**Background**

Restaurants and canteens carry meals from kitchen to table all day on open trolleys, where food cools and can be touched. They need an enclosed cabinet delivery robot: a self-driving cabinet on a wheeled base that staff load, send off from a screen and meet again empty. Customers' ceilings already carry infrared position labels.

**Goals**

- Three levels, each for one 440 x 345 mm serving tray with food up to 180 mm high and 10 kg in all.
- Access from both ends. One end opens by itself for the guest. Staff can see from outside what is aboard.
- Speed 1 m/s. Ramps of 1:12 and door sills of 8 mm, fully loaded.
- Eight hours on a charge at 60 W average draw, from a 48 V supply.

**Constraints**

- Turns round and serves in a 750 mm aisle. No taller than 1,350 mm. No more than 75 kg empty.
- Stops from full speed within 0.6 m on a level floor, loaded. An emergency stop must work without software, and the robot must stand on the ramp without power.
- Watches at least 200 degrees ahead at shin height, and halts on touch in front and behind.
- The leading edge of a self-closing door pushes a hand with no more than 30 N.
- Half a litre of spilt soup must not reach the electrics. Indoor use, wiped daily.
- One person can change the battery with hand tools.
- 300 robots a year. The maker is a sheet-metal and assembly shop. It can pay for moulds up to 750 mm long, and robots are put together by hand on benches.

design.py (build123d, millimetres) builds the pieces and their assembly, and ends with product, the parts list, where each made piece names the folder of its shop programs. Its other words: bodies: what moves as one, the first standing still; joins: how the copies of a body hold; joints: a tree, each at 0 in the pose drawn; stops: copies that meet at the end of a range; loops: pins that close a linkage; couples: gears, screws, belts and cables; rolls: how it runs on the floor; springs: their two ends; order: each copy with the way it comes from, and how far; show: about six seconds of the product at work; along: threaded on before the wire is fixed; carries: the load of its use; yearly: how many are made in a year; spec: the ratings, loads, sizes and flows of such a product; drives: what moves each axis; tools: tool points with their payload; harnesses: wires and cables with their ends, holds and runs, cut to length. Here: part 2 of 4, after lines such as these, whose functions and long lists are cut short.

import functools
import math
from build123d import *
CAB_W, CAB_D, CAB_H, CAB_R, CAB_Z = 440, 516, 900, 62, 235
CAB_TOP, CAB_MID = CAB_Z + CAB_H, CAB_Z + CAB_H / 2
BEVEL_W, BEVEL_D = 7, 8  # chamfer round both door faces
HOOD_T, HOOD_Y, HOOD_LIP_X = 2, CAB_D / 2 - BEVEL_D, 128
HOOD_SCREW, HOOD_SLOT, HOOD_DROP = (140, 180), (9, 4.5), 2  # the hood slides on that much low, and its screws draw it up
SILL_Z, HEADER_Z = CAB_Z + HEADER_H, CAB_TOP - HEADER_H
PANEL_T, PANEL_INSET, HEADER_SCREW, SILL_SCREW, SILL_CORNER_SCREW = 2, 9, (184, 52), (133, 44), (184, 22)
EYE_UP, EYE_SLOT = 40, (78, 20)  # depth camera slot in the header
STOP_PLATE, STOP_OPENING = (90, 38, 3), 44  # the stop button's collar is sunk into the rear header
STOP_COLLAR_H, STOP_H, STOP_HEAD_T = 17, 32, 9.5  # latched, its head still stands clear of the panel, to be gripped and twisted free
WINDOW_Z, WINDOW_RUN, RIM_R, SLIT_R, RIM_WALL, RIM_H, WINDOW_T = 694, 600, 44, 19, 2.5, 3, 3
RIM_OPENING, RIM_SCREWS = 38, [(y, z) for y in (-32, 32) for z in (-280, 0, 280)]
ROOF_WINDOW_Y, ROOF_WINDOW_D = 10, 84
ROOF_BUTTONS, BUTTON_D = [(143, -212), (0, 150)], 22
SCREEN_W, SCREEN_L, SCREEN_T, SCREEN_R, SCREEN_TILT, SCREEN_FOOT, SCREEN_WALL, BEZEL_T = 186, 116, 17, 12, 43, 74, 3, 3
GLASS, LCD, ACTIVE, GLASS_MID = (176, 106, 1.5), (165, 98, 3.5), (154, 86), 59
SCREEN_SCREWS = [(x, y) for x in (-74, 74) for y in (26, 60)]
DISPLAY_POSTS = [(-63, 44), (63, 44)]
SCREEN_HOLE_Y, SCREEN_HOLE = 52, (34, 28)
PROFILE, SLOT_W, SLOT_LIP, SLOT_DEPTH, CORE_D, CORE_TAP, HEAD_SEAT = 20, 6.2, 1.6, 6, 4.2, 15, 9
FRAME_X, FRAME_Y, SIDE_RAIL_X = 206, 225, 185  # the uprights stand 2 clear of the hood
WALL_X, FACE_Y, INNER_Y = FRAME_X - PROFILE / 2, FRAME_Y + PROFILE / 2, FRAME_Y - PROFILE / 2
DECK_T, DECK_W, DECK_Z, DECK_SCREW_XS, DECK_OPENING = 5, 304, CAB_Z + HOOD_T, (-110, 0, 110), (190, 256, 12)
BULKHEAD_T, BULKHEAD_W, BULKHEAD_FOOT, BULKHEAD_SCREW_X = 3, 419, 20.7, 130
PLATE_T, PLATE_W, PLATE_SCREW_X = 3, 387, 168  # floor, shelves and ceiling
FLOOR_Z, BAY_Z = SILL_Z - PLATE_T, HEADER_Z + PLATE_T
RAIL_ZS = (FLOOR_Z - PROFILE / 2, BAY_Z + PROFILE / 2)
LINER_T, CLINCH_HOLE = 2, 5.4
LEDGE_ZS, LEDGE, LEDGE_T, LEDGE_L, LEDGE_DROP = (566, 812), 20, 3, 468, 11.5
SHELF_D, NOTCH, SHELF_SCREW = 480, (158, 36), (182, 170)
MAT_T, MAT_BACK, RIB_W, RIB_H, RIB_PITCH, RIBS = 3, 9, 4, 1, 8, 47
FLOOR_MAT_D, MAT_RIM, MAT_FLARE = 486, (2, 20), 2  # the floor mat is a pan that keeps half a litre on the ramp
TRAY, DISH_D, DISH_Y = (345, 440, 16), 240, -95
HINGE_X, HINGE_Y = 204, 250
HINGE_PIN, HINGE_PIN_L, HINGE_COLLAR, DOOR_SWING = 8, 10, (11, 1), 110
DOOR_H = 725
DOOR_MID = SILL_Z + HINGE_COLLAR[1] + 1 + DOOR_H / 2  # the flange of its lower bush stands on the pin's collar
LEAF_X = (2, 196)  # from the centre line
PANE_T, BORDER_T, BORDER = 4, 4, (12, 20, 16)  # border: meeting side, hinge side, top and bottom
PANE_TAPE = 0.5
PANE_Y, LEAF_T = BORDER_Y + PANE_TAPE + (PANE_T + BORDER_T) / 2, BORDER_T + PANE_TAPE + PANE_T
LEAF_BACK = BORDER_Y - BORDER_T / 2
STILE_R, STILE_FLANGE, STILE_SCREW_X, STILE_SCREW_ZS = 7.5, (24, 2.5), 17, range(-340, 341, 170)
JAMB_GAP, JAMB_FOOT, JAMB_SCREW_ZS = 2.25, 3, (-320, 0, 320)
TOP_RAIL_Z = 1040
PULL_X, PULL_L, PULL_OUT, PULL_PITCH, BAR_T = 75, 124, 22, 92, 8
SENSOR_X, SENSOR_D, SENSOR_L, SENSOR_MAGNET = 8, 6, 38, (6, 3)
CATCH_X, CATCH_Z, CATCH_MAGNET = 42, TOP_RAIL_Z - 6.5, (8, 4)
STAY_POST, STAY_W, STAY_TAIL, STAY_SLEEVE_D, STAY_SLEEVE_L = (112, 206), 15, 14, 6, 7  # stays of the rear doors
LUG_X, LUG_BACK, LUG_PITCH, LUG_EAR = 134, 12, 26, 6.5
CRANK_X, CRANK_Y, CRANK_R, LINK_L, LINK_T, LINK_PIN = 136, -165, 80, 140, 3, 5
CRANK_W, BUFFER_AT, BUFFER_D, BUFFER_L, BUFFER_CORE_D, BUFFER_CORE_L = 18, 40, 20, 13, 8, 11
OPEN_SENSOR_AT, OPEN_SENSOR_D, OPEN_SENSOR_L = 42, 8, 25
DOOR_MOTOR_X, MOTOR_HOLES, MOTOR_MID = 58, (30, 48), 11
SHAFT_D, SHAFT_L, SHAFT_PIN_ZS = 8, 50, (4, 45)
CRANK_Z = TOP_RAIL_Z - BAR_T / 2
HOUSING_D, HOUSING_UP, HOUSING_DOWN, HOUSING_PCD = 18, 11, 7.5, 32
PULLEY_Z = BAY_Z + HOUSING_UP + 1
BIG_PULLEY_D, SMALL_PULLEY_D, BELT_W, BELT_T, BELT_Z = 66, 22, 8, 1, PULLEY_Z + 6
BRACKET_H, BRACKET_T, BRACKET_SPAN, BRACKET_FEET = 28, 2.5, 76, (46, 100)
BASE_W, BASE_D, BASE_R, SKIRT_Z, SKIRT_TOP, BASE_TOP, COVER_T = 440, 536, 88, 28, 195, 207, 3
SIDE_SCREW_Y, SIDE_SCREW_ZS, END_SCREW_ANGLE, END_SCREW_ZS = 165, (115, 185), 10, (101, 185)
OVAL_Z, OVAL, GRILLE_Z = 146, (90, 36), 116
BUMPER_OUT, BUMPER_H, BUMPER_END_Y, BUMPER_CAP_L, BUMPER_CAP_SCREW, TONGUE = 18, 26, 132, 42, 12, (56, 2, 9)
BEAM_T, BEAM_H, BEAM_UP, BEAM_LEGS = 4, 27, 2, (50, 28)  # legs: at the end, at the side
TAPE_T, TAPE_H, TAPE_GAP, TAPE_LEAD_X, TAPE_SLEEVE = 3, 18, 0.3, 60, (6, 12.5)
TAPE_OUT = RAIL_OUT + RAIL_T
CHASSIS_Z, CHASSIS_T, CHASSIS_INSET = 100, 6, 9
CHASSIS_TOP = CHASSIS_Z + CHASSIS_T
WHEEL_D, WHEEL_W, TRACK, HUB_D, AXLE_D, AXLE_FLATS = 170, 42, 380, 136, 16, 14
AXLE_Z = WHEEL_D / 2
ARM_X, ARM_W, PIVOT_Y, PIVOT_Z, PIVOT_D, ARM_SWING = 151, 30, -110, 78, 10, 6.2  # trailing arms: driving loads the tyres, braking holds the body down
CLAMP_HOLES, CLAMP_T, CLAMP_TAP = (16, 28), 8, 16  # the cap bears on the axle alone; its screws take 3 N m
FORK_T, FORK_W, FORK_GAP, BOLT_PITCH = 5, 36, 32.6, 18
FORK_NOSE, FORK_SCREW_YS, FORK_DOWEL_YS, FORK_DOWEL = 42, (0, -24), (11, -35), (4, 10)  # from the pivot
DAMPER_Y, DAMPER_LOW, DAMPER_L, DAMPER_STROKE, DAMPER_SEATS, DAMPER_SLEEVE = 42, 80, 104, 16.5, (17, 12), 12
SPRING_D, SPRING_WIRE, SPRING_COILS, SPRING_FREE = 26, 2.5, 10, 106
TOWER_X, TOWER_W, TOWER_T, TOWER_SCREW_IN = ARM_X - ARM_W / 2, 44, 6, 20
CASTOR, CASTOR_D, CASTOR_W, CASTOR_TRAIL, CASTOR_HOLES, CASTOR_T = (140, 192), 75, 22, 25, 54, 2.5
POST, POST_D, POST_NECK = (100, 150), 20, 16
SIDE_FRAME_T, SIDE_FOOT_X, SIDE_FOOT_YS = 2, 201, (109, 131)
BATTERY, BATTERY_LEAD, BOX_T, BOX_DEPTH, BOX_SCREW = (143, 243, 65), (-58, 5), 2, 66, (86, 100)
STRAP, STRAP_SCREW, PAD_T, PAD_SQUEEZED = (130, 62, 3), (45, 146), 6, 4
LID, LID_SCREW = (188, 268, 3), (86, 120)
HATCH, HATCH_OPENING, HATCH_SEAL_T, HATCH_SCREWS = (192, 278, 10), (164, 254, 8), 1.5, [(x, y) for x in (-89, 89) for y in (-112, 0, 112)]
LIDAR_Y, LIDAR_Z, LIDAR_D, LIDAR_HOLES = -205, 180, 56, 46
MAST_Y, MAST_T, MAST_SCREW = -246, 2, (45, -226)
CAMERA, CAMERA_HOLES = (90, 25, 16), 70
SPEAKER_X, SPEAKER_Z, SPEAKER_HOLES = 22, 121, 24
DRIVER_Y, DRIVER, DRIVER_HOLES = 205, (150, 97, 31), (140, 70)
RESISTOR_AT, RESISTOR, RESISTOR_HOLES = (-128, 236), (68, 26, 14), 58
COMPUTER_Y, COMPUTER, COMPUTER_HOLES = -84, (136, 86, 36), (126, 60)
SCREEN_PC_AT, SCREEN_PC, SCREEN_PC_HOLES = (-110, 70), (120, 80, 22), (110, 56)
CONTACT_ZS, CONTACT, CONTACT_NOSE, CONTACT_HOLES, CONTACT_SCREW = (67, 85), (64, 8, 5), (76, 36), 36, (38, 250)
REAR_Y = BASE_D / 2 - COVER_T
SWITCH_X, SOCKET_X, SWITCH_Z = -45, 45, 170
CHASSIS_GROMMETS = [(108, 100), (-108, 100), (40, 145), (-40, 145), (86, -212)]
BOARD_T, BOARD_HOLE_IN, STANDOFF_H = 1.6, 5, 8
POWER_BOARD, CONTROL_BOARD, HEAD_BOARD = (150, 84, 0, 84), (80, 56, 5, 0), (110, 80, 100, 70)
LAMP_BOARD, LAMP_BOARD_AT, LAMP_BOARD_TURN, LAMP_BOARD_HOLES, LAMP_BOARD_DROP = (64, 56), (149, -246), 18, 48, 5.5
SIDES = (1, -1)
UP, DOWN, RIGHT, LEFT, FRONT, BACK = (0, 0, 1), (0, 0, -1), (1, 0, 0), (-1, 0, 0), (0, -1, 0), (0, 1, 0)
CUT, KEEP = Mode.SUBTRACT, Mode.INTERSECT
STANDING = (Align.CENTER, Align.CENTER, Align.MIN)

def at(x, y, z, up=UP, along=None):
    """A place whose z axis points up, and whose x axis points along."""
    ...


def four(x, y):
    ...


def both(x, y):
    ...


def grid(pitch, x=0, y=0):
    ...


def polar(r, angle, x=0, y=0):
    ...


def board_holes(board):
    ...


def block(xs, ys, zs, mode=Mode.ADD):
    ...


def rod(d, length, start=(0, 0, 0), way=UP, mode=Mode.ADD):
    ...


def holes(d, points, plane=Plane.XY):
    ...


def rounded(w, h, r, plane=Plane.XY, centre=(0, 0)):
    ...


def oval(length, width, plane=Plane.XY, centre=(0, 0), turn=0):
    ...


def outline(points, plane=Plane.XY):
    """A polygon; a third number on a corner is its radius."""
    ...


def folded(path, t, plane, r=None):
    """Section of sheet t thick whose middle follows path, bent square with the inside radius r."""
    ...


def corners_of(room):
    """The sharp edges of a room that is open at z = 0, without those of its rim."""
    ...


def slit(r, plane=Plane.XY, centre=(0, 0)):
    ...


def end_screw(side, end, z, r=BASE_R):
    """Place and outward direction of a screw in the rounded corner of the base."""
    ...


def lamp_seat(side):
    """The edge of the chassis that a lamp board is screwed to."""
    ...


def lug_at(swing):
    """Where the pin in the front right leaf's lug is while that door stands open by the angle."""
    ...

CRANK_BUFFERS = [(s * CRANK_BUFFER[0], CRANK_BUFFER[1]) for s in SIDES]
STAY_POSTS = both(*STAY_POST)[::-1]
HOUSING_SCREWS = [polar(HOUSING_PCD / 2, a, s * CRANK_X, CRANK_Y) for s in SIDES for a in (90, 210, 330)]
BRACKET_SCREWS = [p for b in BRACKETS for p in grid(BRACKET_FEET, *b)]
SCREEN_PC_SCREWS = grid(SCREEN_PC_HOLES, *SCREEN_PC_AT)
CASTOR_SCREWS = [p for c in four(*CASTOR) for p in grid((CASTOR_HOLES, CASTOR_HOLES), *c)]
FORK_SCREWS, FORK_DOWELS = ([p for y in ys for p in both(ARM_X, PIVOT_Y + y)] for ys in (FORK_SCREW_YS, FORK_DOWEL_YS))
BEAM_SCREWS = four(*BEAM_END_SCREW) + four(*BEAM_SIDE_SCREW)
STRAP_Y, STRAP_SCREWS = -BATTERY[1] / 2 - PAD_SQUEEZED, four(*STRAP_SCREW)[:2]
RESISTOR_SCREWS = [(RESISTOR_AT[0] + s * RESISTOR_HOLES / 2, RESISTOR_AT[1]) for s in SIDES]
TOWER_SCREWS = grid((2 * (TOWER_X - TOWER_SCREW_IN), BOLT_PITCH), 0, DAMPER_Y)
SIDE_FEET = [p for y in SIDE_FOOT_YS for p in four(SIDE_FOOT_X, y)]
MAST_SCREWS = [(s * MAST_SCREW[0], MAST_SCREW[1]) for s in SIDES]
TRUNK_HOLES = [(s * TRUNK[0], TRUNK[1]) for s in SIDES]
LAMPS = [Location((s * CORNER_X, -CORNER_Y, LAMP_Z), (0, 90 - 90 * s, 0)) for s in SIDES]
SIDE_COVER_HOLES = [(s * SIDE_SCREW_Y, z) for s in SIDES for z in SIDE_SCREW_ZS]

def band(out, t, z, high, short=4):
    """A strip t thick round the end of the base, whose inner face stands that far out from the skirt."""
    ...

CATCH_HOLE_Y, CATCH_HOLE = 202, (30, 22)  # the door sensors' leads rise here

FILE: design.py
def jamb_section():  # from the hood's edge; a leaf would meet its tip only 10 degrees past its stop
    inner, back, toe, leg = HINGE_X + STILE_R + JAMB_GAP - CAB_W / 2, HOOD_Y - FACE_Y, WALL_X + 2 - CAB_W / 2, -HOOD_T - 0.5
    tip = (inner + 1) * BEVEL_D / BEVEL_W
    return outline([(0, -0.3), (leg, -0.3), (leg, back - 4), (leg - 1.5, back), (toe, back), (toe, back - JAMB_FOOT), (inner, back - JAMB_FOOT, 1), (inner, tip), (inner + 1, tip)])


def make_jamb():
    with BuildPart() as jamb:
        extrude(jamb_section(), (HEADER_Z - SILL_Z) / 2 - 0.1, both=True)
        holes(5.5, [(FRAME_X - CAB_W / 2, z) for z in JAMB_SCREW_ZS], Plane.XZ)
    return jamb.part


RIM_DEPTH = CAB_W / 2 - WALL_X - WINDOW_T


def make_window_rim():
    wall = SLIT_R + RIM_WALL
    section = [(RIM_R, 0), (RIM_R - 0.05, 2, 1), (SLIT_R + 9, RIM_H + 0.2, 40), (SLIT_R + 0.1, 2.2, 1.5), (SLIT_R, 0), (SLIT_R + 0.3, -RIM_DEPTH), (wall - 0.1, -RIM_DEPTH), (wall + 0.3, 0, RIM_WALL / 2)]
    with BuildPart() as rim:
        for turn in (Rot(0, 0, 0), Rot(0, 0, 180)):
            face = turn * outline(section, Plane.XZ.offset(-WINDOW_RUN / 2))
            extrude(face, WINDOW_RUN)
            revolve(face.faces(), Axis((turn * Pos(0, WINDOW_RUN / 2)).position, UP), 180)
        with Locations(*[(*p, -RIM_DEPTH - WINDOW_T) for p in RIM_SCREWS]):  # bosses for screws through the liner
            Cone(2.9, 3.2, RIM_DEPTH + WINDOW_T, align=STANDING)
            Cone(1.2, 0.95, RIM_DEPTH + WINDOW_T - 1, align=STANDING, mode=CUT)
    return rim.part


def make_side_window():
    with BuildPart() as window:
        extrude(slit(SLIT_R + 8), WINDOW_T)
    return window.part


def make_roof_window():
    with BuildPart() as window:
        rod(ROOF_WINDOW_D + 14, PANEL_T)
    return window.part


SCREEN_FACE = Plane.XY.rotated((SCREEN_TILT, 0, 0))
SCREEN_BACK = Plane(SCREEN_FACE.offset(-BEZEL_T).origin, LEFT, -SCREEN_FACE.z_dir)


def behind_screen(y, z):
    """A place over the roof, measured from the screen's foot, as it lies in the housing."""
    return tuple(SCREEN_BACK.to_local_coords(Vector(0, y, z)))[1:]


def screen_plan(inset):
    return rounded(SCREEN_W - 2 * inset, 2 * (SCREEN_L - inset), SCREEN_R - inset)


def screen_body(wall=0):
    """The wedge of the screen housing, or the room in it; it lies on its rim."""
    cos, sin = polar(1, SCREEN_TILT)
    back, deep = SCREEN_FOOT - wall, SCREEN_T - wall
    neck = behind_screen(back, (back * sin - deep) / cos)
    side = [behind_screen(0, wall), (*behind_screen(back, wall), 2 if wall else 1), (*neck, 30 + wall), (SCREEN_L + 5, neck[1]), (SCREEN_L + 5, -10)]
    with BuildPart() as body:
        extrude(screen_plan(wall), SCREEN_FOOT, taper=1)
        extrude(outline(side, Plane.YZ), SCREEN_W, both=True, mode=KEEP)
        if wall:
            fillet(corners_of(body), wall / 2)
    return body.part


def make_screen_housing():
    cos, sin = polar(1, SCREEN_TILT)
    with BuildPart() as housing:
        add(screen_body())
        add(screen_body(SCREEN_WALL), mode=CUT)
        for x, y in SCREEN_SCREWS:  # the floor's openings lie along the mould's pull
            along, deep = behind_screen(y, SCREEN_WALL / 2)
            extrude(oval(4.5 + SCREEN_WALL * sin, 4.5, Plane.XY.offset(deep + 8), (x, along), 90), -16, taper=-1, mode=CUT)
        along, deep = behind_screen(SCREEN_HOLE_Y, SCREEN_WALL / 2)
        extrude(rounded(SCREEN_HOLE[0], SCREEN_HOLE[1] * cos, 6, Plane.XY.offset(deep + 14), (0, along)), -28, taper=-1, mode=CUT)
        holes(3.4, [(x, y + GLASS_MID) for x, y in DISPLAY_POSTS])
    return housing.part


BEZEL_REBATE, BEZEL_WINDOW, BEZEL_EDGE = (GLASS[0] + 0.6, GLASS[1] + 0.6, 8.3), (LCD[0] + 1, LCD[1] + 1, 2.2), 1.5
BEZEL_FOOT, BEZEL_MITRE = 0.8, 2.5  # mitred underneath, so that its face runs on into the header's chamfer


def make_screen_bezel():
    with BuildPart() as bezel:
        extrude(screen_plan(0), BEZEL_T)
        split(bisect_by=Plane.ZX.offset(BEZEL_FOOT))
        fillet(bezel.edges().group_by(Axis.Z)[-1].sort_by(Axis.Y)[1:], BEZEL_EDGE)
        extrude(outline([(BEZEL_FOOT, 0), (BEZEL_FOOT + BEZEL_MITRE, 0), (BEZEL_FOOT, BEZEL_MITRE)], Plane.YZ), SCREEN_W, both=True, mode=CUT)
        extrude(rounded(*BEZEL_REBATE, Plane.XY.offset(BEZEL_T), (0, GLASS_MID)), -GLASS[2], mode=CUT)
        extrude(rounded(*BEZEL_WINDOW, centre=(0, GLASS_MID)), BEZEL_T, mode=CUT)
    return bezel.part


# ---------------------------------------------------------------- doors and their drive

LEAF_W, LEAF_MID, RAIL_UP = LEAF_X[1] - LEAF_X[0], sum(LEAF_X) / 2, TOP_RAIL_Z - DOOR_MID
PULL_HOLES = [(PULL_X + s * PULL_PITCH / 2 - LEAF_MID, RAIL_UP) for s in SIDES]


def make_door_pane():
    with BuildPart() as pane:
        extrude(rounded(LEAF_W, DOOR_H, 1), PANE_T / 2, both=True)
        holes(4, PULL_HOLES)
    return pane.part


def door_border():
    meeting, hinge, rail = BORDER
    return rounded(LEAF_W, DOOR_H, 1) - rounded(LEAF_W - meeting - hinge, DOOR_H - 2 * rail, 2, centre=((meeting - hinge) / 2, 0))


def make_door_frame():
    with BuildPart() as frame:
        extrude(door_border(), BORDER_T / 2, both=True)
        holes(3.4, PULL_HOLES)
        holes(3, [(HINGE_X - STILE_SCREW_X - LEAF_MID, z) for z in STILE_SCREW_ZS] + [(LUG_X + LUG_PITCH / 2 - LEAF_MID, RAIL_UP)])
        for x, (d, _) in ((SENSOR_X, SENSOR_MAGNET), (CATCH_X, CATCH_MAGNET)):
            holes(d + 0.1, [(x - LEAF_MID, RAIL_UP)])
    return frame.part


def make_pane_tape():
    with BuildPart() as tape:
        extrude(door_border(), PANE_TAPE / 2, both=True)
        holes(4, PULL_HOLES)
    return tape.part


def stile_section():
    back, butt, face = HINGE_Y - LEAF_BACK, LEAF_X[1] + 0.2 - HINGE_X, HINGE_Y - PANE_Y - PANE_T / 2
    with BuildSketch(mode=Mode.PRIVATE) as section:
        Circle(STILE_R)
        add(outline([(0, face), (0, back + STILE_FLANGE[1]), (-STILE_FLANGE[0], back + STILE_FLANGE[1]), (-STILE_FLANGE[0], back), (butt, back), (butt, face)]))
        Circle((HINGE_PIN + 1) / 2, mode=CUT)
    return section.sketch


def make_hinge_stile():
    with BuildPart() as stile:
        extrude(stile_section(), DOOR_H / 2, both=True)
        for s in SIDES:
            rod(HINGE_PIN + 2, HINGE_PIN_L, (0, 0, s * DOOR_H / 2), (0, 0, -s), CUT)  # 10 H7 for the bush
        holes(3.4, [(-STILE_SCREW_X, z) for z in STILE_SCREW_ZS], Plane.XZ)
    return stile.part


def make_hinge_pin():
    r, collar, seat = HINGE_PIN / 2 - 0.02, HINGE_COLLAR[0] / 2, HINGE_COLLAR[1]
    with BuildPart() as pin:
        revolve(outline([(0, 0), (collar, 0), (collar, seat), (r, seat), (r, HINGE_PIN_L - 0.5), (r - 0.5, HINGE_PIN_L), (0, HINGE_PIN_L)], Plane.XZ).faces(), Axis.Z)
        holes(5, [(0, 0)])
    return pin.part


def meeting_section():  # the channel takes pane, tape and frame, with room for its adhesive
    grip, wall = LEAF_T / 2 + 0.1, 1.1
    half = [(0, grip), (3.5, grip), (4, grip + 0.4), (4, grip + wall), (-wall, grip + wall, 1)]
    return outline(half + [(p[0], -p[1], *p[2:]) for p in half[::-1]])


def make_meeting_strip():
    with BuildPart() as strip:
        extrude(meeting_section(), DOOR_H / 2 - BORDER[2], both=True)
    return strip.part


def make_door_pull():
    end = PULL_L / 2
    with BuildPart() as pull:
        extrude(outline([(-end, 0), (-end, -10, 6), (0, -PULL_OUT - 5, 150), (end, -10, 6), (end, 0)]), BAR_T / 2, both=True)
        extrude(outline([(26 - end, 1), (28 - end, -11, 5), (0, 3 - PULL_OUT, 110), (end - 28, -11, 5), (end - 26, 1)]), BAR_T, both=True, mode=CUT)
        for s in SIDES:
            rod(3, 9, (s * PULL_PITCH / 2, 0, 0), FRONT, CUT)
    return pull.part


def make_catch_block():
    face, z, well = FRAME_Y - LEAF_BACK, TOP_RAIL_Z - HEADER_Z, (0, FRAME_Y - CATCH_HOLE_Y)
    half = [(CATCH_X + 7, face, 1), (CATCH_X + 7, face + 9, 4), (18, face + 20, 6), (18, 37, 6)]
    with BuildPart() as catch:
        extrude(outline(half + [(-x, y, r) for x, y, r in half[::-1]]), CATCH_Z - HEADER_Z)
        extrude(rounded(CATCH_HOLE[0] - 0.6, CATCH_HOLE[1] - 0.6, 3.7, centre=well), PLATE_T + 1)  # spigot: clocks it and guards the leads
        extrude(rounded(CATCH_HOLE[0] - 4, CATCH_HOLE[1] - 4, 2, Plane.XY.offset(z - 3.5), well), 20, mode=CUT)
        holes(5.5, [(0, 0)])
        for s in SIDES:
            rod(SENSOR_D + 0.2, SENSOR_L + 6, (s * SENSOR_X, face, z), BACK, CUT)
            rod(CATCH_MAGNET[0] + 0.2, CATCH_MAGNET[1], (s * CATCH_X, face, z), BACK, CUT)
            rod(9, 2.5, (s * (PULL_X - PULL_PITCH / 2), face, z), BACK, CUT)  # room for the pull's screw
    return catch.part


def make_door_lug():
    ear, end = LUG_EAR - LUG_BACK, LUG_PITCH / 2 + 5
    with BuildPart() as lug:
        extrude(outline([(-end, -LUG_BACK), (end, -LUG_BACK), (end, ear, 1), (6, ear, 2), (6, 6, 5), (-6, 6, 5), (-6, ear, 2), (-end, ear, 1)]), BAR_T)
        holes(4, [(0, 0)])
        holes(3.4, [(s * LUG_PITCH / 2, BAR_T / 2) for s in SIDES], Plane.XZ)
    return lug.part


def make_door_crank():
    half = [(-CRANK_W / 2, CRANK_W / 2, 6), (BUFFER_AT + 8, CRANK_W / 2, 30), (CRANK_R + 6, 6, 5)]
    with BuildPart() as crank:
        extrude(outline(half + [(x, -y, r) for x, y, r in half[::-1]]), BAR_T)
        holes(SHAFT_D, [(0, 0)])
        holes(4, [(CRANK_R, 0)])
        holes(SENSOR_MAGNET[0] + 0.1, [(OPEN_SENSOR_AT, 0)])
        holes(3, [(0, SHAFT_PIN_ZS[0])], Plane.XZ)
    return crank.part


def make_door_link():
    with BuildPart() as link:
        extrude(oval(LINK_L + 13, 13, centre=(LINK_L / 2, 0)), LINK_T)
        holes(LINK_PIN + 2, [(0, 0), (LINK_L, 0)])  # 7 H7 for the bushes
    return link.part


def make_door_stay():  # slides on its post until the turned-up tail meets the buffer there
    shut, wide = ((lug_at(swing) - (STAY_POST[0], -STAY_POST[1])).length for swing in (0, DOOR_SWING))
    half, tail = LINK_T / 2, wide + (BUFFER_D + LINK_T) / 2
    with BuildPart() as stay:
        extrude(folded([(0, half), (tail, half), (tail, STAY_TAIL)], LINK_T, Plane.XZ), STAY_W / 2, both=True)
        rod(STAY_W, LINK_T)
        holes(LINK_PIN + 2, [(0, 0)])  # 7 H7 for the bush
        extrude(oval(wide - shut + STAY_SLEEVE_D + 1.8, STAY_SLEEVE_D + 0.4, centre=((shut + wide) / 2, 0)), LINK_T, mode=CUT)
    return stay.part


SHAFT_R = SHAFT_D / 2 - 0.02
SHAFT_PROFILE = [(0, 0), (SHAFT_R - 0.5, 0), (SHAFT_R, 0.5), (SHAFT_R, SHAFT_L - 0.5), (SHAFT_R - 0.5, SHAFT_L), (0, SHAFT_L)]


def make_crank_shaft():
    with BuildPart() as shaft:
        revolve(outline(SHAFT_PROFILE, Plane.XZ).faces(), Axis.Z)
        holes(3, [(0, z) for z in SHAFT_PIN_ZS], Plane.XZ)
    return shaft.part


HOUSING_FLANGE = (HOUSING_PCD + 10, 3)


def make_crank_housing():
    with BuildPart() as housing:
        rod(HOUSING_D, HOUSING_UP + HOUSING_DOWN, (0, 0, -HOUSING_DOWN))
        rod(*HOUSING_FLANGE)
        holes(SHAFT_D + 2, [(0, 0)])  # 10 H7 for the bushes
        rings = housing.edges().filter_by(GeomType.CIRCLE).group_by(Axis.Z)
        chamfer(rings[0] + rings[-1], 0.4)
        holes(4.5, [polar(HOUSING_PCD / 2, a) for a in (90, 210, 330)])
    return housing.part


BIG_PULLEY_W, BIG_HUB, CROWN = 12, (18, 21), (0.3, 4)  # the crown keeps the belt in the middle
SMALL_FLANGE, SMALL_HUB = (SMALL_PULLEY_D + 4, BELT_W + 5), (18, 8)
SET_SCREW_Z = -(SMALL_FLANGE[1] + SMALL_HUB[1]) / 2


def make_crank_pulley():
    r, (fall, run) = BIG_PULLEY_D / 2, CROWN
    with BuildPart() as pulley:
        revolve(outline([(0, 0), (r - fall, 0), (r, run), (r, BIG_PULLEY_W - run), (r - fall, BIG_PULLEY_W), (0, BIG_PULLEY_W)], Plane.XZ).faces(), Axis.Z)
        rod(*BIG_HUB)
        holes(SHAFT_D, [(0, 0)])
        rings = pulley.edges().filter_by(GeomType.CIRCLE).group_by(Axis.Z)
        chamfer(rings[0].sort_by(SortBy.RADIUS)[:1] + rings[-1], 0.4)
        holes(3, [(0, CRANK_Z + SHAFT_PIN_ZS[1] - PULLEY_Z)], Plane.XZ)
    return pulley.part


def make_motor_pulley():
    with BuildPart() as pulley:
        Cylinder(SMALL_FLANGE[0] / 2, SMALL_FLANGE[1])
        Cylinder(SMALL_FLANGE[0], BELT_W + 1, mode=CUT)
        Cylinder(SMALL_PULLEY_D / 2, BELT_W + 1)
        rod(*SMALL_HUB, (0, 0, -SMALL_FLANGE[1] / 2), DOWN)
        holes(SHAFT_D, [(0, 0)])
        chamfer(pulley.edges().filter_by(GeomType.CIRCLE).group_by(SortBy.RADIUS)[0], 0.4)
        rod(4, SMALL_PULLEY_D, (0, 0, SET_SCREW_Z), RIGHT, CUT)
    return pulley.part


def make_drive_bracket():
    half, leg, foot = BRACKET_T / 2, BRACKET_SPAN / 2, BRACKET_FEET[1] / 2 + 7
    path = [(-foot, half), (-leg, half), (-leg, BRACKET_H - half), (leg, BRACKET_H - half), (leg, half), (foot, half)]
    with BuildPart() as bracket:
        extrude(folded(path, BRACKET_T, Plane.YZ), BRACKET_FEET[0] / 2 + 6, both=True)
        holes(4.5, grid(MOTOR_HOLES) + grid(BRACKET_FEET))
        holes(14, [(0, -MOTOR_MID)])
    return bracket.part


# ---------------------------------------------------------------- boards, bare


def bare_board(board):
    with BuildPart() as pcb:
        extrude(rounded(*board[:2], 3), BOARD_T)
        holes(3.2, board_holes(board[:2]))
    return pcb.part


def make_power_board():
    return bare_board(POWER_BOARD)


def make_control_board():
    return bare_board(CONTROL_BOARD)


def make_head_board():
    return bare_board(HEAD_BOARD)


def make_lamp_board():
    with BuildPart() as pcb:
        extrude(rounded(*LAMP_BOARD, 3), BOARD_T)
        holes(2.7, [(s * LAMP_BOARD_HOLES / 2, LAMP_BOARD_DROP) for s in SIDES])
    return pcb.part


# ---------------------------------------------------------------- bought units

HUB_BEARING_ZS, AXLE_OUT = (-20, 11), TRACK / 2 - TOWER_X + 2  # the bearings' balls are left out
DOOR_MOTOR_TAIL, CASE_FLANGE, CASE_T, LCD_BACK = (0, 100, 16.5), 6, 3, -GLASS[2] - LCD[2]
DRIVER_X, COMPUTER_X, SCREEN_PC_X = (pitch[0] / 2 - CASE_FLANGE for pitch in (DRIVER_HOLES, COMPUTER_HOLES, SCREEN_PC_HOLES))
LCD_SOCKET, DISPLAY_FOOT = (0, -21), SCREEN_WALL - SCREEN_T
TAPE_LEAD = at(TAPE_LEAD_X, TAPE_SLEEVE[1] - TAPE_OUT - BASE_D / 2, BUMPER_H / 2, BACK)
PLUGS = {"XT60": (15.5, 8.2, 8), "XT30": (10.2, 5.2, 6), "MR30": (11.7, 5.5, 6), "JST VH 2": (7.9, 8.5, 7), "USB-A": (16, 8, 12), "USB-C": (12, 6.5, 6.5), "RJ45": (13.5, 13, 13), "DF13 20": (26.6, 3.2, 2.8),
         **{f"JST XH {n}": (2.5 * n + 2.3, 5.7, 5) for n in (2, 4)}, **{f"JST PH {n}": (2 * n + 1.8, 4.5, 4.5) for n in (3, 4, 6, 7)}}  # width, height, depth
SOCKETS = {
    "Battery": {"out": ("XT60", at(*BATTERY_LEAD, BATTERY[2], UP, BACK))},
    "Motor driver": {
        "supply": ("XT30", at(-25, -35, DRIVER[2])),
        "bus": ("JST XH 4", at(54, -40, DRIVER[2])),
        "resistor": ("JST VH 2", at(-DRIVER_X, 38, 22, LEFT)),
        **{f"phases {k}": ("MR30", at(s * DRIVER_X, -12, 20, (s, 0, 0))) for k, s in enumerate(SIDES, 1)},
        **{f"encoder {k}": ("JST PH 7", at(s * DRIVER_X, 14, 20, (s, 0, 0))) for k, s in enumerate(SIDES, 1)},
    },
    "Navigation computer": {
        "supply": ("JST XH 2", at(46, COMPUTER[1] / 2, 28, BACK)),
        "serial": ("JST PH 3", at(14, COMPUTER[1] / 2, 30, BACK)),
        "lidar": ("USB-A", at(36, -COMPUTER[1] / 2, 22, FRONT)),
        "camera": ("USB-A", at(-32, -COMPUTER[1] / 2, 26, FRONT)),
        "speakers": ("JST PH 4", at(0, -COMPUTER[1] / 2, 12, FRONT)),
        "network": ("RJ45", at(-COMPUTER_X, -6, 24, LEFT)),
    },
    "Screen computer": {
        "supply": ("JST XH 4", at(SCREEN_PC_X, 12, 13, RIGHT)),
        "label camera": ("JST PH 4", at(SCREEN_PC_X, -12, 13, RIGHT)),
        "camera": ("USB-A", at(18, -SCREEN_PC[1] / 2, 11, FRONT)),
        "display": ("DF13 20", at(-26, -SCREEN_PC[1] / 2, 11, FRONT)),
        "network": ("RJ45", at(-20, SCREEN_PC[1] / 2, 12, BACK)),
    },
    "Depth camera": {"out": ("USB-C", at(0, 0, 0, DOWN))},
    "Door motor": {"out": ("JST PH 6", at(*DOOR_MOTOR_TAIL, BACK))},
    "Display panel": {"out": ("DF13 20", at(*LCD_SOCKET, LCD_BACK - 3, DOWN))},
}


def sockets(unit):
    for kind, place in SOCKETS[unit].values():
        width, height, depth = PLUGS[kind]
        extrude(rounded(width + 0.4, height + 0.4, 0.2, Plane(place)), -depth - 0.2, mode=CUT)
        extrude(rounded(width - 3, 1.2, 0.2, Plane(place).offset(-1)), -depth)  # contacts


def make_hub_stator():
    with BuildPart() as stator:
        rod(AXLE_D, AXLE_OUT + 18, (0, 0, -AXLE_OUT))
        for s in SIDES:
            block((-AXLE_D, AXLE_D), (s * AXLE_FLATS / 2, s * AXLE_D), (-AXLE_OUT, ARM_X + ARM_W / 2 - TRACK / 2), CUT)
        rod(17, 39, (0, 0, -21))
        rod(90, 6, (0, 0, 3))
        revolve(outline([(42, -13), (57, -13), (57, 13), (42, 13)], Plane.XZ).faces(), Axis.Z)  # wound stack
    return stator.part


def make_hub_brake():  # magnet, springs and armature as one
    with BuildPart() as brake:
        rod(82, 17, (0, 0, 3), DOWN)
        holes(46, [(0, 0)])
    return brake.part


def make_hub_rotor():
    r, w = HUB_D / 2, WHEEL_W / 2
    shell = [(0, w), (r - 8, w), (r, w - 2), (r, 2 - w), (r - 8, -w), (15, -w), (15, -12), (19, -12), (22, -17), (58, -17), (58, 17), (22, 17), (19, 10), (15, 10), (15, 19), (0, 19)]
    with BuildPart() as rotor:
        revolve(outline(shell, Plane.XZ).faces(), Axis.Z)
    return rotor.part


def make_tyre():
    w = WHEEL_W / 2
    with BuildPart() as tyre:
        revolve(outline([(HUB_D / 2, -w), (WHEEL_D / 2, -w, 10), (WHEEL_D / 2, w, 10), (HUB_D / 2, w)], Plane.XZ).faces(), Axis.Z)
        for s in SIDES:
            revolve(rounded(4, 2, 0.5, Plane.XZ, (WHEEL_D / 2, 5 * s)).faces(), Axis.Z, mode=CUT)
    return tyre.part


def ring(outside, bore, length):
    with BuildPart() as sleeve:
        rod(outside, length)
        rod(bore, length, mode=CUT)
    return sleeve.part


CASTOR_AXLE = (-CASTOR_TRAIL, 0, CASTOR_D / 2 - CHASSIS_Z)


def make_castor_plate():
    with BuildPart() as plate:
        extrude(rounded(CASTOR_HOLES + 14, CASTOR_HOLES + 14, 6), -CASTOR_T)
        holes(6.6, grid((CASTOR_HOLES, CASTOR_HOLES)))
        rod(44, 6.9, way=DOWN)  # upper ball race
        rod(10, 16, way=DOWN)  # king pin
        rod(15, 2.5, (0, 0, -14.1), DOWN)
    return plate.part


def make_castor_fork():
    x, _, z = CASTOR_AXLE
    leg = CASTOR_W / 2 + 2 + CASTOR_T / 2
    with BuildPart() as fork:
        extrude(folded([(-leg, -CHASSIS_Z), (-leg, -12.75), (leg, -12.75), (leg, -CHASSIS_Z)], CASTOR_T, Plane.YZ), CASTOR_D, both=True)
        extrude(outline([(23, -10), (23, -22, 8), (x + 5, z - 10, 8), (x - 11, z - 10, 8), (-23, -10)], Plane.XZ), CASTOR_D, both=True, mode=KEEP)
        rod(48, 4.6, (0, 0, -7), DOWN)  # lower ball race
        rod(10.2, 20, way=DOWN, mode=CUT)
        rod(8, 2 * leg, (x, -leg, z), BACK)
        for s in SIDES:
            rod(13, 4.5, (x, s * leg, z), (0, s, 0))
    return fork.part


def make_castor_wheel():
    r, w = CASTOR_D / 2, CASTOR_W / 2
    half = [(4.05, w + 1.8), (9, w + 1.8), (10, 4), (r - 12, 4), (r - 10, w), (r, w, 5)]
    with BuildPart() as wheel:
        revolve(outline(half + [(p[0], -p[1], *p[2:]) for p in half[::-1]], Plane.XZ).faces(), Axis.Z)
    return wheel.part


DAMPER_BUFFER = DAMPER_SEATS[0] + 4
DAMPER_GLAND = DAMPER_BUFFER + DAMPER_STROKE


def make_damper_body():
    seat = DAMPER_L - DAMPER_SEATS[1]
    with BuildPart() as body:
        rod(18, seat - DAMPER_GLAND, (0, 0, DAMPER_GLAND))
        rod(SPRING_D + 2, 3, (0, 0, seat))
        rod(10, 7, (0, 0, seat))
        rod(DAMPER_SLEEVE + 5.5, ARM_W - 0.2, (0.1 - ARM_W / 2, 0, DAMPER_L), RIGHT)
        holes(DAMPER_SLEEVE + 0.05, [(0, DAMPER_L)], Plane.YZ)
        rod(14, 2 * DAMPER_STROKE + 10, (0, 0, DAMPER_GLAND + 6), UP, CUT)
        rod(6.1, 6, (0, 0, DAMPER_GLAND), UP, CUT)
    return body.part


def make_damper_rod():
    piston = DAMPER_GLAND + 6 + DAMPER_STROKE
    with BuildPart() as plunger:
        rod(6, piston)
        rod(16, 12, (-6, 0, 0), RIGHT)
        holes(8.05, [(0, 0)], Plane.YZ)
        rod(16, 1.5, (0, 0, DAMPER_SEATS[0] - 3), DOWN)
        rod(18, 4, (0, 0, DAMPER_BUFFER), DOWN)  # bump buffer
        rod(13.9, 6, (0, 0, piston))  # piston with its rebound buffer
    return plunger.part


def make_damper_collar():
    with BuildPart() as collar:
        add(ring(SPRING_D + 2, 6.1, 3))
        block((-3.05, 3.05), (0, SPRING_D), (0, 3), CUT)
    return collar.part


def make_battery():
    with BuildPart() as pack:
        Box(*BATTERY, align=STANDING)
        fillet(pack.edges(), 4)
        sockets("Battery")
    return pack.part


def cased_unit(unit, size, pitch, fins=0, hole=4.5):
    """An electronics case with a fixing flange at each end."""
    with BuildPart() as case:
        extrude(rounded(*size[:2], 3), CASE_T)
        extrude(rounded(pitch[0] - 2 * CASE_FLANGE, size[1], 3), size[2])
        holes(hole, grid(pitch))
        if fins:
            with Locations((0, 0, size[2])), GridLocations(6, 0, fins, 1):
                Box(3, size[1] / 2, 8, mode=CUT)
        sockets(unit)
    return case.part


def make_brake_resistor():
    with BuildPart() as resistor:
        extrude(rounded(*RESISTOR[:2], 3), CASE_T)
        extrude(rounded(RESISTOR_HOLES - 2 * CASE_FLANGE, RESISTOR[1], 1), RESISTOR[2])
        holes(4.5, both(RESISTOR_HOLES / 2, 0))
    return resistor.part


def make_lidar():
    with BuildPart() as lidar:
        extrude(rounded(58, 58, 8), 22)
        rod(LIDAR_D, 52)
        fillet(lidar.edges().group_by(Axis.Z)[-1], 4)
        for p in grid((LIDAR_HOLES, LIDAR_HOLES)):
            rod(3, 6, (*p, 0), UP, CUT)
    return lidar.part


def make_depth_camera():
    with BuildPart() as camera:
        extrude(oval(*CAMERA[:2]), CAMERA[2])
        for x, d in ((-28, 11), (-6, 7), (10, 7), (28, 11)):
            rod(d, 1.5, (x, 0, CAMERA[2]), DOWN, CUT)
        for s in SIDES:
            rod(3, 6, (s * CAMERA_HOLES / 2, 0, 0), UP, CUT)
        sockets("Depth camera")
    return camera.part


def make_label_camera():
    with BuildPart() as camera:
        extrude(rounded(40, 58, 3), 22)
        rod(20, 46)
        rod(64, 4, (0, 0, 38))  # infrared ring
        rod(12, 1.5, (0, 0, 46), DOWN, CUT)
        for p in grid(MOTOR_HOLES):
            rod(4, 7, (*p, 0), UP, CUT)
    return camera.part


def make_speaker():
    with BuildPart() as speaker:
        extrude(rounded(42, 21, 3), 16)
        extrude(oval(36, 15, Plane.XY.offset(16)), -2, mode=CUT)
        for s in SIDES:
            rod(3, 6, (s * SPEAKER_HOLES / 2, 0, 0), UP, CUT)
    return speaker.part


def make_display_glass():
    with BuildPart() as glass:
        extrude(rounded(*GLASS[:2], 8), -GLASS[2])
        extrude(rounded(*ACTIVE, 0.5), -GLASS[2], mode=CUT)
    return glass.part


def make_display_panel():
    with BuildPart() as panel:
        extrude(rounded(*ACTIVE, 0.5), -GLASS[2])
        extrude(rounded(*LCD[:2], 1, Plane.XY.offset(-GLASS[2])), -LCD[2])
        extrude(rounded(29, 5.6, 0.5, Plane.XY.offset(LCD_BACK), LCD_SOCKET), -3)
        for post in DISPLAY_POSTS:
            rod(6, LCD_BACK - DISPLAY_FOOT, (*post, DISPLAY_FOOT))
            rod(3, 7, (*post, DISPLAY_FOOT), UP, CUT)
        sockets("Display panel")
    return panel.part


def make_door_motor():
    with BuildPart() as motor:
        extrude(rounded(40, 58, 3, centre=(0, MOTOR_MID)), 33)
        rod(31.5, 62, DOOR_MOTOR_TAIL, FRONT)
        rod(13, 1, way=DOWN)
        rod(SHAFT_D + 0.1, 27, (0, 0, -1), UP, CUT)
        for p in grid(MOTOR_HOLES, 0, MOTOR_MID):
            rod(4, 6, (*p, 0), UP, CUT)
        sockets("Door motor")
    return motor.part


def make_door_motor_shaft():
    with BuildPart() as shaft:
        rod(SHAFT_D - 0.03, 50, (0, 0, -25))
        block((SHAFT_D / 2 - 1, SHAFT_D), (-SHAFT_D, SHAFT_D), (-25, -13), CUT)
    return shaft.part


def make_belt():
    span = CRANK_X - DOOR_MOTOR_X
    wrap = math.degrees(math.acos((SMALL_PULLEY_D - BIG_PULLEY_D) / 2 / span))
    with BuildPart() as belt:
        for grow, mode in ((BELT_T, Mode.ADD), (0, CUT)):
            small, big = SMALL_PULLEY_D / 2 + grow, BIG_PULLEY_D / 2 + grow
            with BuildSketch():
                with BuildLine():
                    ThreePointArc(polar(small, wrap), (-small, 0), polar(small, -wrap))
                    Line(polar(small, -wrap), polar(big, -wrap, span))
                    ThreePointArc(polar(big, -wrap, span), (span + big, 0), polar(big, wrap, span))
                    Line(polar(big, wrap, span), polar(small, wrap))
                make_face()
            extrude(amount=BELT_W / 2, both=True, mode=mode)
    return belt.part


def make_tape_switch():
    with BuildPart() as tape:
        add(band(TAPE_OUT, TAPE_T, (BUMPER_H - TAPE_H) / 2, TAPE_H))
        rod(*TAPE_SLEEVE, TAPE_LEAD.position, FRONT)  # sleeve of its lead
    return tape.part


def make_main_switch():
    with BuildPart() as switch:
        rod(26, 2)
        rod(18, 5)
        rod(23, 20, way=DOWN)
        for s in SIDES:
            extrude(outline([(s * 11, -COVER_T), (s * 12.1, -COVER_T), (s * 11, -COVER_T - 6)], Plane.XZ), 1.5, both=True)
    return switch.part


def make_charge_socket():
    with BuildPart() as socket:
        rod(19, 2)
        rod(16, 18, (0, 0, -11))
        rod(13, 8, (0, 0, 7), DOWN, CUT)
        for s in SIDES:
            rod(2, 7, (3 * s, 0, -1))
    return socket.part


def make_roof_button():
    with BuildPart() as button:
        rod(25, 2.2)
        chamfer(button.edges().group_by(Axis.Z)[-1], 0.8)
        rod(BUTTON_D, 16, way=DOWN)
        rod(20, 30, way=DOWN)
        rod(17.2, 5.6, (0, 0, 2.2), DOWN, CUT)
    return button.part


def make_roof_button_cap():
    with BuildPart() as cap:
        rod(17, 2.8, (0, 0, -0.3))
    return cap.part


def make_stop_button():
    with BuildPart() as body:
        rod(29.5, STOP_COLLAR_H)
        rod(BUTTON_D, 13, way=DOWN)
        rod(18.2, 8, (0, 0, STOP_COLLAR_H), DOWN, CUT)
    return body.part


def make_stop_button_head():
    stem, under = STOP_COLLAR_H - 3, STOP_H - STOP_HEAD_T
    with BuildPart() as head:
        revolve(outline([(0, stem), (9, stem), (9, under), (20, under, 1.5), (20, STOP_H, 7), (0, STOP_H)], Plane.XZ).faces(), Axis.Z)
    return head.part


def make_stop_contact():
    with BuildPart() as contact:
        extrude(rounded(29.5, 29.5, 2, Plane.XY.offset(-13)), -6)
        extrude(rounded(38, 10, 1, Plane.XY.offset(-19)), -28)
    return contact.part


def make_tie_mount():
    with BuildPart() as mount:
        extrude(rounded(19, 19, 2), 1.5)
        block((-4.5, 4.5), (-4, 4), (0, 4.5))
        block((-2.5, 2.5), (-5, 5), (1.5, 3.2), CUT)
    return mount.part


def make_tray():
    with BuildPart() as tray:
        extrude(rounded(*TRAY[:2], 45, Plane.XY.offset(TRAY[2])), -TRAY[2], taper=35)
        extrude(rounded(TRAY[0] - 8, TRAY[1] - 8, 41, Plane.XY.offset(TRAY[2])), 3 - TRAY[2], taper=35, mode=CUT)
    return tray.part

def make_dish():
    r = DISH_D / 2
    with BuildPart() as dish:
        revolve(outline([(0, 0), (r - 55, 0, 20), (r - 32, 20, 10), (r, 26, 1), (r, 30, 1), (r - 34, 24, 14), (r - 57, 4, 16), (0, 4)], Plane.XZ).faces(), Axis.Z)
    return dish.part


# ---------------------------------------------------------------- standard parts

HEADS = {"ISO4762": {2.5: (4.5, 2.5, 2), 3: (5.5, 3, 2.5), 4: (7, 4, 3), 5: (8.5, 5, 4), 6: (10, 6, 5), 8: (13, 8, 6)},
         "ISO7380": {3: (5.7, 1.65, 2), 4: (7.6, 2.2, 2.5), 5: (9.5, 2.75, 3), 6: (10.5, 3.3, 4)},
         "TAPPING": {2.9: (5.5, 2.4, 2)}}  # diameter, height, key


def hexagon(flats, z):
    return outline([polar(flats / math.sqrt(3), a) for a in range(0, 360, 60)], Plane.XY.offset(z))


@functools.cache
def screw(name):
    standard, size = name.split()
    d, length = map(float, size.lstrip("M").split("x"))
    across, high, key = HEADS[standard][d]
    crown = [(across / 2, high, d / 12)] if standard == "ISO4762" else [(across / 2, 0.4 * high, 0.4 * high), (0.7 * key, high)]
    with BuildPart() as part:
        revolve(outline([(0, -length), (0.39 * d, -length), (d / 2, 0.12 * d - length), (d / 2, 0), (across / 2, 0), *crown, (0, high)], Plane.XZ).faces(), Axis.Z)
        extrude(hexagon(key, high), -0.55 * high, mode=CUT)
    return part.part


def shoulder_screw(d, length, thread, reach, head, key):
    with BuildPart() as part:
        rod(d - 0.04, length)
        rod(thread, reach, way=DOWN)
        rod(*head, (0, 0, length))
        extrude(hexagon(key, length + head[1]), -0.6 * head[1], mode=CUT)
    return part.part


def set_screw(d, length):
    with BuildPart() as part:
        rod(d, length, way=DOWN)
        extrude(hexagon(d / 2, 0), -d / 2, mode=CUT)
    return part.part


def pin(d, length):
    with BuildPart() as part:
        rod(d, length)
        chamfer(part.edges().filter_by(GeomType.CIRCLE), 0.3)
    return part.part


def spring_pin(d, length):
    with BuildPart() as part:
        rod(d, length, way=DOWN)
        chamfer(part.edges().filter_by(GeomType.CIRCLE), 0.2 * d, 0.1 * d)
        holes(0.6 * d, [(0, 0)])
        block((-0.06 * d, 0.06 * d), (-d, 0), (-length, 0), CUT)
    return part.part


def lock_nut():
    with BuildPart() as nut:
        extrude(hexagon(13, 0), 6.8)
        rod(12.2, 9.2)
        chamfer(nut.edges().group_by(Axis.Z)[-1], 0.9)
        holes(8, [(0, 0)])
    return nut.part


def panel_nut(d, flats):
    with BuildPart() as nut:
        extrude(hexagon(flats, 0), -3)
        holes(d, [(0, 0)])
    return nut.part


def clinch_nut():
    with BuildPart() as nut:
        rod(7.9, 2)
        rod(CLINCH_HOLE, 0.9, way=DOWN)
        holes(4, [(0, 0)])
    return nut.part


def insert():
    with BuildPart() as part:
        rod(4, 3, way=DOWN)
        holes(3, [(0, 0)])
    return part.part


def slot_nut():
    with BuildPart() as nut:
        extrude(outline([(-5, 0), (-5, -2.1), (-4, -3.1), (4, -3.1), (5, -2.1), (5, 0), (2.9, 0), (2.9, 1.3), (-2.9, 1.3), (-2.9, 0)], Plane.YZ.offset(-4)), 11.5)
        with Locations((5, 0, SLOT_LIP - SLOT_DEPTH + 1.75)):
            Sphere(1.75)  # the sprung ball keeps the nut where it is put
        holes(5, [(0, 0)])
    return nut.part


def e_clip(groove, outside, t):
    with BuildPart() as clip:
        add(ring(outside, groove, t))
        block((0, outside), (-0.41 * groove, 0.41 * groove), (0, t), CUT)
    return clip.part


def flanged_bush(bore, length, flange):
    with BuildPart() as bush:
        rod(flange, 1)
        rod(bore + 2, length - 1, way=DOWN)
        holes(bore + 0.04, [(0, 0)])
    return bush.part


def grommet(hole, panel, collar=1.5, wall=2):
    r = hole / 2
    with BuildPart() as part:
        revolve(outline([(r - wall, -1.5, 1), (r, -1.5), (r + 1, 0), (r, 0), (r, panel), (r + 2, panel), (r + 2, panel + collar, 1), (r - wall, panel + collar, 1)], Plane.XZ).faces(), Axis.Z)
    return part.part


# ---------------------------------------------------------------- where every copy sits

ENDS = [Rot(0, 0, 0), Rot(0, 0, 180)]  # front, and the rear like it
UPSIDE_DOWN = Location((0, 0, 2 * CAB_MID), (0, 180, 0))
CORNERS = [end * flip for end in ENDS for flip in (Location(), UPSIDE_DOWN)]  # front header, front sill, rear header, rear sill
LID_TOP, BRACKET_TOP, LINER_X = CHASSIS_TOP + LID[2], BAY_Z + BRACKET_H, WALL_X - LINER_T
PANEL_Y, BULKHEAD_Y, EYE_Z = CAB_D / 2, FACE_Y + BULKHEAD_T, HEADER_Z + EYE_UP
SCREEN = Pos(0, -HOOD_Y, CAB_TOP)
DISPLAY = SCREEN * SCREEN_FACE.location * Pos(0, GLASS_MID)
STOP_BUTTON = at(0, BULKHEAD_Y + STOP_PLATE[2], EYE_Z, BACK)
LINK_Z = CRANK_Z - LINK_T - 0.2
HATCH_Z = BASE_TOP + HATCH_SEAL_T - 0.5  # its foam seal is squeezed by a third
BEAM_X, BEAM_Y = BASE_W / 2 - COVER_T - BEAM_T, REAR_Y - BEAM_T  # inner faces


def on(points, z, up=UP, along=None):
    return [at(x, y, z, up, along) for x, y in points]


def sideways(x, y, z, out=1):
    """A place on the right and one on the left, facing outward (or inward)."""
    return [at(s * x, y, z, (s * out, 0, 0)) for s in SIDES]


def at_both_ends(places):
    return [end * p for end in ENDS for p in places]


def on_leaves(x, y, z, up=UP):
    """On the four leaves: front right, front left, and the rear pair."""
    return at_both_ends([at(s * x, -y, z, up, (s, 0, 0)) for s in SIDES])


def behind(places, depth):
    return [p * Pos(0, 0, -depth) for p in places]


def toward(a, b, s):
    return s * (b[0] - a[0]), b[1] - a[1], 0


PLACES = {
    "Chassis plate": [Pos(0, 0, CHASSIS_Z)],
    "Castor plate": on(four(*CASTOR), CHASSIS_Z, along=FRONT),
    "Castor screw": on(CASTOR_SCREWS, CHASSIS_Z - CASTOR_T, DOWN),
    "Pivot fork": [Pos(s * ARM_X, PIVOT_Y, PIVOT_Z) for s in SIDES],
    "Fork screw": on(FORK_SCREWS, CHASSIS_TOP),
    "Fork dowel": on(FORK_DOWELS, CHASSIS_TOP - FORK_DOWEL[1]),
    "Arm bush": [at(s * ARM_X + k * ARM_W / 2, PIVOT_Y, PIVOT_Z, (k, 0, 0)) for s in SIDES for k in SIDES],
    "Pivot pin": sideways(ARM_X - FORK_GAP / 2 - FORK_T, PIVOT_Y, PIVOT_Z),
    "Damper pin": sideways(ARM_X + ARM_W / 2, DAMPER_Y, DAMPER_LOW, -1),
    "Hub motor stator": sideways(TRACK / 2, 0, AXLE_Z),
    "Axle cap": [Pos(s * ARM_X, 0, AXLE_Z + AXLE_FLATS / 2) for s in SIDES],
    "Axle screw": on([p for s in SIDES for p in grid(CLAMP_HOLES, s * ARM_X)], AXLE_Z + AXLE_FLATS / 2 + CLAMP_T),
    "Damper body": [Pos(s * ARM_X, DAMPER_Y, DAMPER_LOW) for s in SIDES],
    "Damper sleeve": sideways(TOWER_X, DAMPER_Y, DAMPER_LOW + DAMPER_L),
    "Spring tower": [at(s * TOWER_X, DAMPER_Y, CHASSIS_TOP, UP, (s, 0, 0)) for s in SIDES],
    "Tower screw": on(TOWER_SCREWS, CHASSIS_Z, DOWN),
    "Post": on(four(*POST), CHASSIS_TOP),
    "Post screw": on(four(*POST), CHASSIS_Z, DOWN),
    "Side frame": ENDS,
    "Side frame screw": on(SIDE_FEET, CHASSIS_TOP + SIDE_FRAME_T),
    "Chassis grommet": on(CHASSIS_GROMMETS, CHASSIS_Z),
    "Battery box": [Pos(0, 0, CHASSIS_Z - BOX_T)],
    "Box screw": on(four(*BOX_SCREW), CHASSIS_Z - BOX_T, DOWN),
    "Battery": [Pos(0, 0, CHASSIS_Z - BOX_DEPTH)],
    "Battery strap": [Pos(0, STRAP_Y, CHASSIS_Z)],
    "Strap screw": on(STRAP_SCREWS, CHASSIS_Z - STRAP[2], DOWN),
    "Battery pad": [at(0, STRAP_Y, CHASSIS_Z - BOX_DEPTH / 2, BACK)],
    "Battery lid": [Pos(0, 0, CHASSIS_TOP)],
    "Lid screw": on(four(*LID_SCREW), LID_TOP),
    "Standoff": on(board_holes(POWER_BOARD) + board_holes(CONTROL_BOARD), CHASSIS_TOP) + on(board_holes(HEAD_BOARD), HEADER_Z),
    "Power board": on([POWER_BOARD[2:]], CHASSIS_TOP + STANDOFF_H),
    "Control board": on([CONTROL_BOARD[2:]], CHASSIS_TOP + STANDOFF_H),
    "Head board": on([HEAD_BOARD[2:]], HEADER_Z + STANDOFF_H),
    "Navigation computer": [Pos(0, COMPUTER_Y, LID_TOP)],
    "Computer screw": on(grid(COMPUTER_HOLES, 0, COMPUTER_Y), LID_TOP + CASE_T),
    "Screen computer screw": on(SCREEN_PC_SCREWS, BAY_Z + CASE_T),
    "Motor driver": [Pos(0, DRIVER_Y, CHASSIS_TOP)],
    "Driver screw": on(grid(DRIVER_HOLES, 0, DRIVER_Y), CHASSIS_TOP + CASE_T),
    "Brake resistor": on([RESISTOR_AT], CHASSIS_TOP),
    "Resistor screw": on(RESISTOR_SCREWS, CHASSIS_TOP + CASE_T),
    "Sensor bracket": [Pos(0, MAST_Y, CHASSIS_TOP)],
    "Sensor bracket screw": on(MAST_SCREWS, CHASSIS_TOP + MAST_T),
    "Lidar": [Pos(0, LIDAR_Y, LIDAR_Z)],
    "Lidar screw": on(grid((LIDAR_HOLES, LIDAR_HOLES), 0, LIDAR_Y), LIDAR_Z - MAST_T, DOWN),
    "Depth camera": [at(0, MAST_Y, OVAL_Z, FRONT), at(0, -BULKHEAD_Y, EYE_Z, FRONT)],
    "Camera screw": [at(s * CAMERA_HOLES / 2, y, z, BACK) for y, z in ((MAST_Y + MAST_T, OVAL_Z), (-FACE_Y, EYE_Z)) for s in SIDES],
    "Speaker": [at(s * SPEAKER_X, MAST_Y, SPEAKER_Z, FRONT) for s in SIDES],
    "Speaker screw": [at(s * SPEAKER_X + k * SPEAKER_HOLES / 2, MAST_Y + MAST_T, SPEAKER_Z, BACK) for s in SIDES for k in SIDES],
    "Lamp board": [lamp_seat(s) * Pos(0, -LAMP_BOARD_DROP, 2) for s in SIDES],
    "Lamp spacer": [lamp_seat(s) * Pos(k * LAMP_BOARD_HOLES / 2, 0) for s in SIDES for k in SIDES],
    "Contact block": [Pos(0, REAR_Y, CHASSIS_Z)],
    "Contact block screw": on(four(*CONTACT_SCREW)[2:], CHASSIS_Z - 6, DOWN),
    "Charging strip": [at(0, REAR_Y + 1, z, BACK) for z in CONTACT_ZS],
    "Strip screw": [at(s * CONTACT_HOLES / 2, REAR_Y - 6, z, FRONT) for z in CONTACT_ZS for s in SIDES],
    "Top cover": [Pos(0, 0, BASE_TOP - COVER_T)],
    "Top cover screw": on(TOWER_SCREWS, BASE_TOP),
    "Cover grommet": on(TRUNK_HOLES, BASE_TOP - COVER_T),
    "Lidar seal": [Pos(0, LIDAR_Y, BASE_TOP - COVER_T)],
    "Hatch insert": on(HATCH_SCREWS, BASE_TOP),
    "Hatch seal": [Pos(0, 0, BASE_TOP)],
    "Hatch": [Pos(0, 0, HATCH_Z)],
    "Hatch screw": on(HATCH_SCREWS, HATCH_Z + COVER_T),
    "Front cover": [Location()],
    "Rear cover": [Location()],
    "Side cover": sideways(BASE_W / 2 - COVER_T, 0, 0),
    "Cover screw": [p for y, z in SIDE_COVER_HOLES for p in sideways(BASE_W / 2, y, z)] + [at(*p, way) for s in SIDES for end in SIDES for z in END_SCREW_ZS for p, way in [end_screw(s, end, z)]],
    "Lamp lens": LAMPS,
    "Oval window": [at(0, -BASE_D / 2, OVAL_Z, FRONT)],
    "Bumper": at_both_ends([Pos(0, 0, SKIRT_Z)]),
    "Beam screw": on(BEAM_SCREWS, CHASSIS_TOP),
    "Bumper cap": [at(s * BASE_W / 2, k * BUMPER_END_Y, SKIRT_Z + BUMPER_H / 2, (s, 0, 0), (0, -k, 0)) for s in SIDES for k in SIDES],
    "Main switch": [at(SWITCH_X, BASE_D / 2, SWITCH_Z, BACK)],
    "Charge socket": [at(SOCKET_X, BASE_D / 2, SWITCH_Z, BACK)],
    "Deck": [Pos(0, 0, DECK_Z)],
    "Deck screw": on(four(*POST), DECK_Z + DECK_T),
    "Deck grommet": on(TRUNK_HOLES, DECK_Z),
    "Upright": on(four(FRAME_X, FRAME_Y), CAB_MID),
    "Cross rail": [at(0, k * FRAME_Y, z, (k * up, 0, 0), (0, k, 0)) for z, up in zip(RAIL_ZS, (-1, 1)) for k in (-1, 1)],
    "Side rail": [at(s * SIDE_RAIL_X, 0, z, BACK) for z in RAIL_ZS for s in SIDES],
    "Upright screw": on(four(FRAME_X, FRAME_Y), FLOOR_Z - PROFILE + SLOT_DEPTH, DOWN) + on(four(FRAME_X, FRAME_Y), BAY_Z + PROFILE - SLOT_DEPTH),
    "Rail screw": [p for z in RAIL_ZS for p in on_leaves(SIDE_RAIL_X, FACE_Y - SLOT_DEPTH, z, FRONT)],
    "Deck flange screw": at_both_ends([at(x, DECK_T - INNER_Y, RAIL_ZS[0], BACK) for x in DECK_SCREW_XS]),
    "Floor plate": [Pos(0, 0, FLOOR_Z)],
    "Floor screw": on(four(PLATE_SCREW_X, FRAME_Y), SILL_Z),
    "Ceiling plate": [Pos(0, 0, HEADER_Z)],
    "Ceiling nut": on(HOUSING_SCREWS + BRACKET_SCREWS + SCREEN_PC_SCREWS, HEADER_Z, DOWN) + on(CRANK_BUFFERS + STAY_POSTS, BAY_Z),
    "Ceiling screw": on(four(PLATE_SCREW_X, FRAME_Y), HEADER_Z, DOWN),
    "Catch block": at_both_ends([Pos(0, -FRAME_Y, HEADER_Z)]),
    "Catch screw": at_both_ends([at(0, -FRAME_Y, CATCH_Z, DOWN)]),
    "Catch magnet": on_leaves(CATCH_X, LEAF_BACK, TOP_RAIL_Z, BACK)[2:],
    "Door sensor": on_leaves(SENSOR_X, LEAF_BACK - 0.5, TOP_RAIL_Z, BACK),
    "Liner": sideways(LINER_X, 0, CAB_MID),
    "Side window": sideways(WALL_X, 0, WINDOW_Z),
    "Ledge": [at(s * LINER_X, 0, z, (0, -s, 0), (-s, 0, 0)) for z in LEDGE_ZS for s in SIDES],
    "Ledge screw": [p for z in LEDGE_ZS for k in SIDES for p in sideways(LINER_X - LEDGE_T, k * FRAME_Y, z - LEDGE_DROP, -1)],
    "Shelf": [Pos(0, 0, z) for z in LEDGE_ZS],
    "Shelf screw": [p for z in LEDGE_ZS for p in on(four(*SHELF_SCREW), z + PLATE_T)],
    "Floor mat": [Pos(0, 0, SILL_Z)],
    "Tray": [Pos(0, 0, SILL_Z + MAT_RIM[1])] + [Pos(0, 0, z + PLATE_T + MAT_T) for z in LEDGE_ZS],
    "Hood": [Pos(0, 0, CAB_MID)],
    "Hood nut": on(four(*HOOD_SCREW), CAB_Z, DOWN) + [SCREEN * p for p in on(SCREEN_SCREWS, -HOOD_T, DOWN)],
    "Hood screw": on(four(*HOOD_SCREW), DECK_Z + DECK_T),
    "Window rim": sideways(CAB_W / 2, 0, WINDOW_Z),
    "Roof window": [Pos(0, ROOF_WINDOW_Y, CAB_TOP - HOOD_T - PANEL_T)],
    "Roof button": on(ROOF_BUTTONS, CAB_TOP),
    "Screen housing": [SCREEN * SCREEN_BACK.location],
    "Screen bezel": [SCREEN * SCREEN_FACE.offset(-BEZEL_T).location],
    "Screen screw": [SCREEN * p for p in on(SCREEN_SCREWS, SCREEN_WALL)],
    "Display glass": [DISPLAY],
    "Screen computer": on([SCREEN_PC_AT], BAY_Z),
    "Bulkhead": [c * Pos(0, -FACE_Y, HEADER_Z) for c in CORNERS],
    "Bulkhead screw": [c * at(s * BULKHEAD_SCREW_X, -BULKHEAD_Y, RAIL_ZS[1], FRONT) for c in CORNERS for s in SIDES],
    "Hinge pin": [c * at(s * HINGE_X, -HINGE_Y, HEADER_Z, DOWN) for c in CORNERS for s in SIDES],
    "End cap": [c * at(0, -HOOD_Y, HEADER_Z, FRONT) for c in CORNERS],
    "Panel screw": [c * at(u, -PANEL_Y, HEADER_Z + v, FRONT) for c, screw in zip(CORNERS, (HEADER_SCREW, SILL_SCREW) * 2) for u, v in both(*screw)],
    "Sill corner screw": [c * at(u, -PANEL_Y, HEADER_Z + v, FRONT) for c in CORNERS[1::2] for u, v in both(*SILL_CORNER_SCREW)],
    "Jamb": [c * Pos(CAB_W / 2, -HOOD_Y, CAB_MID) for c in CORNERS],
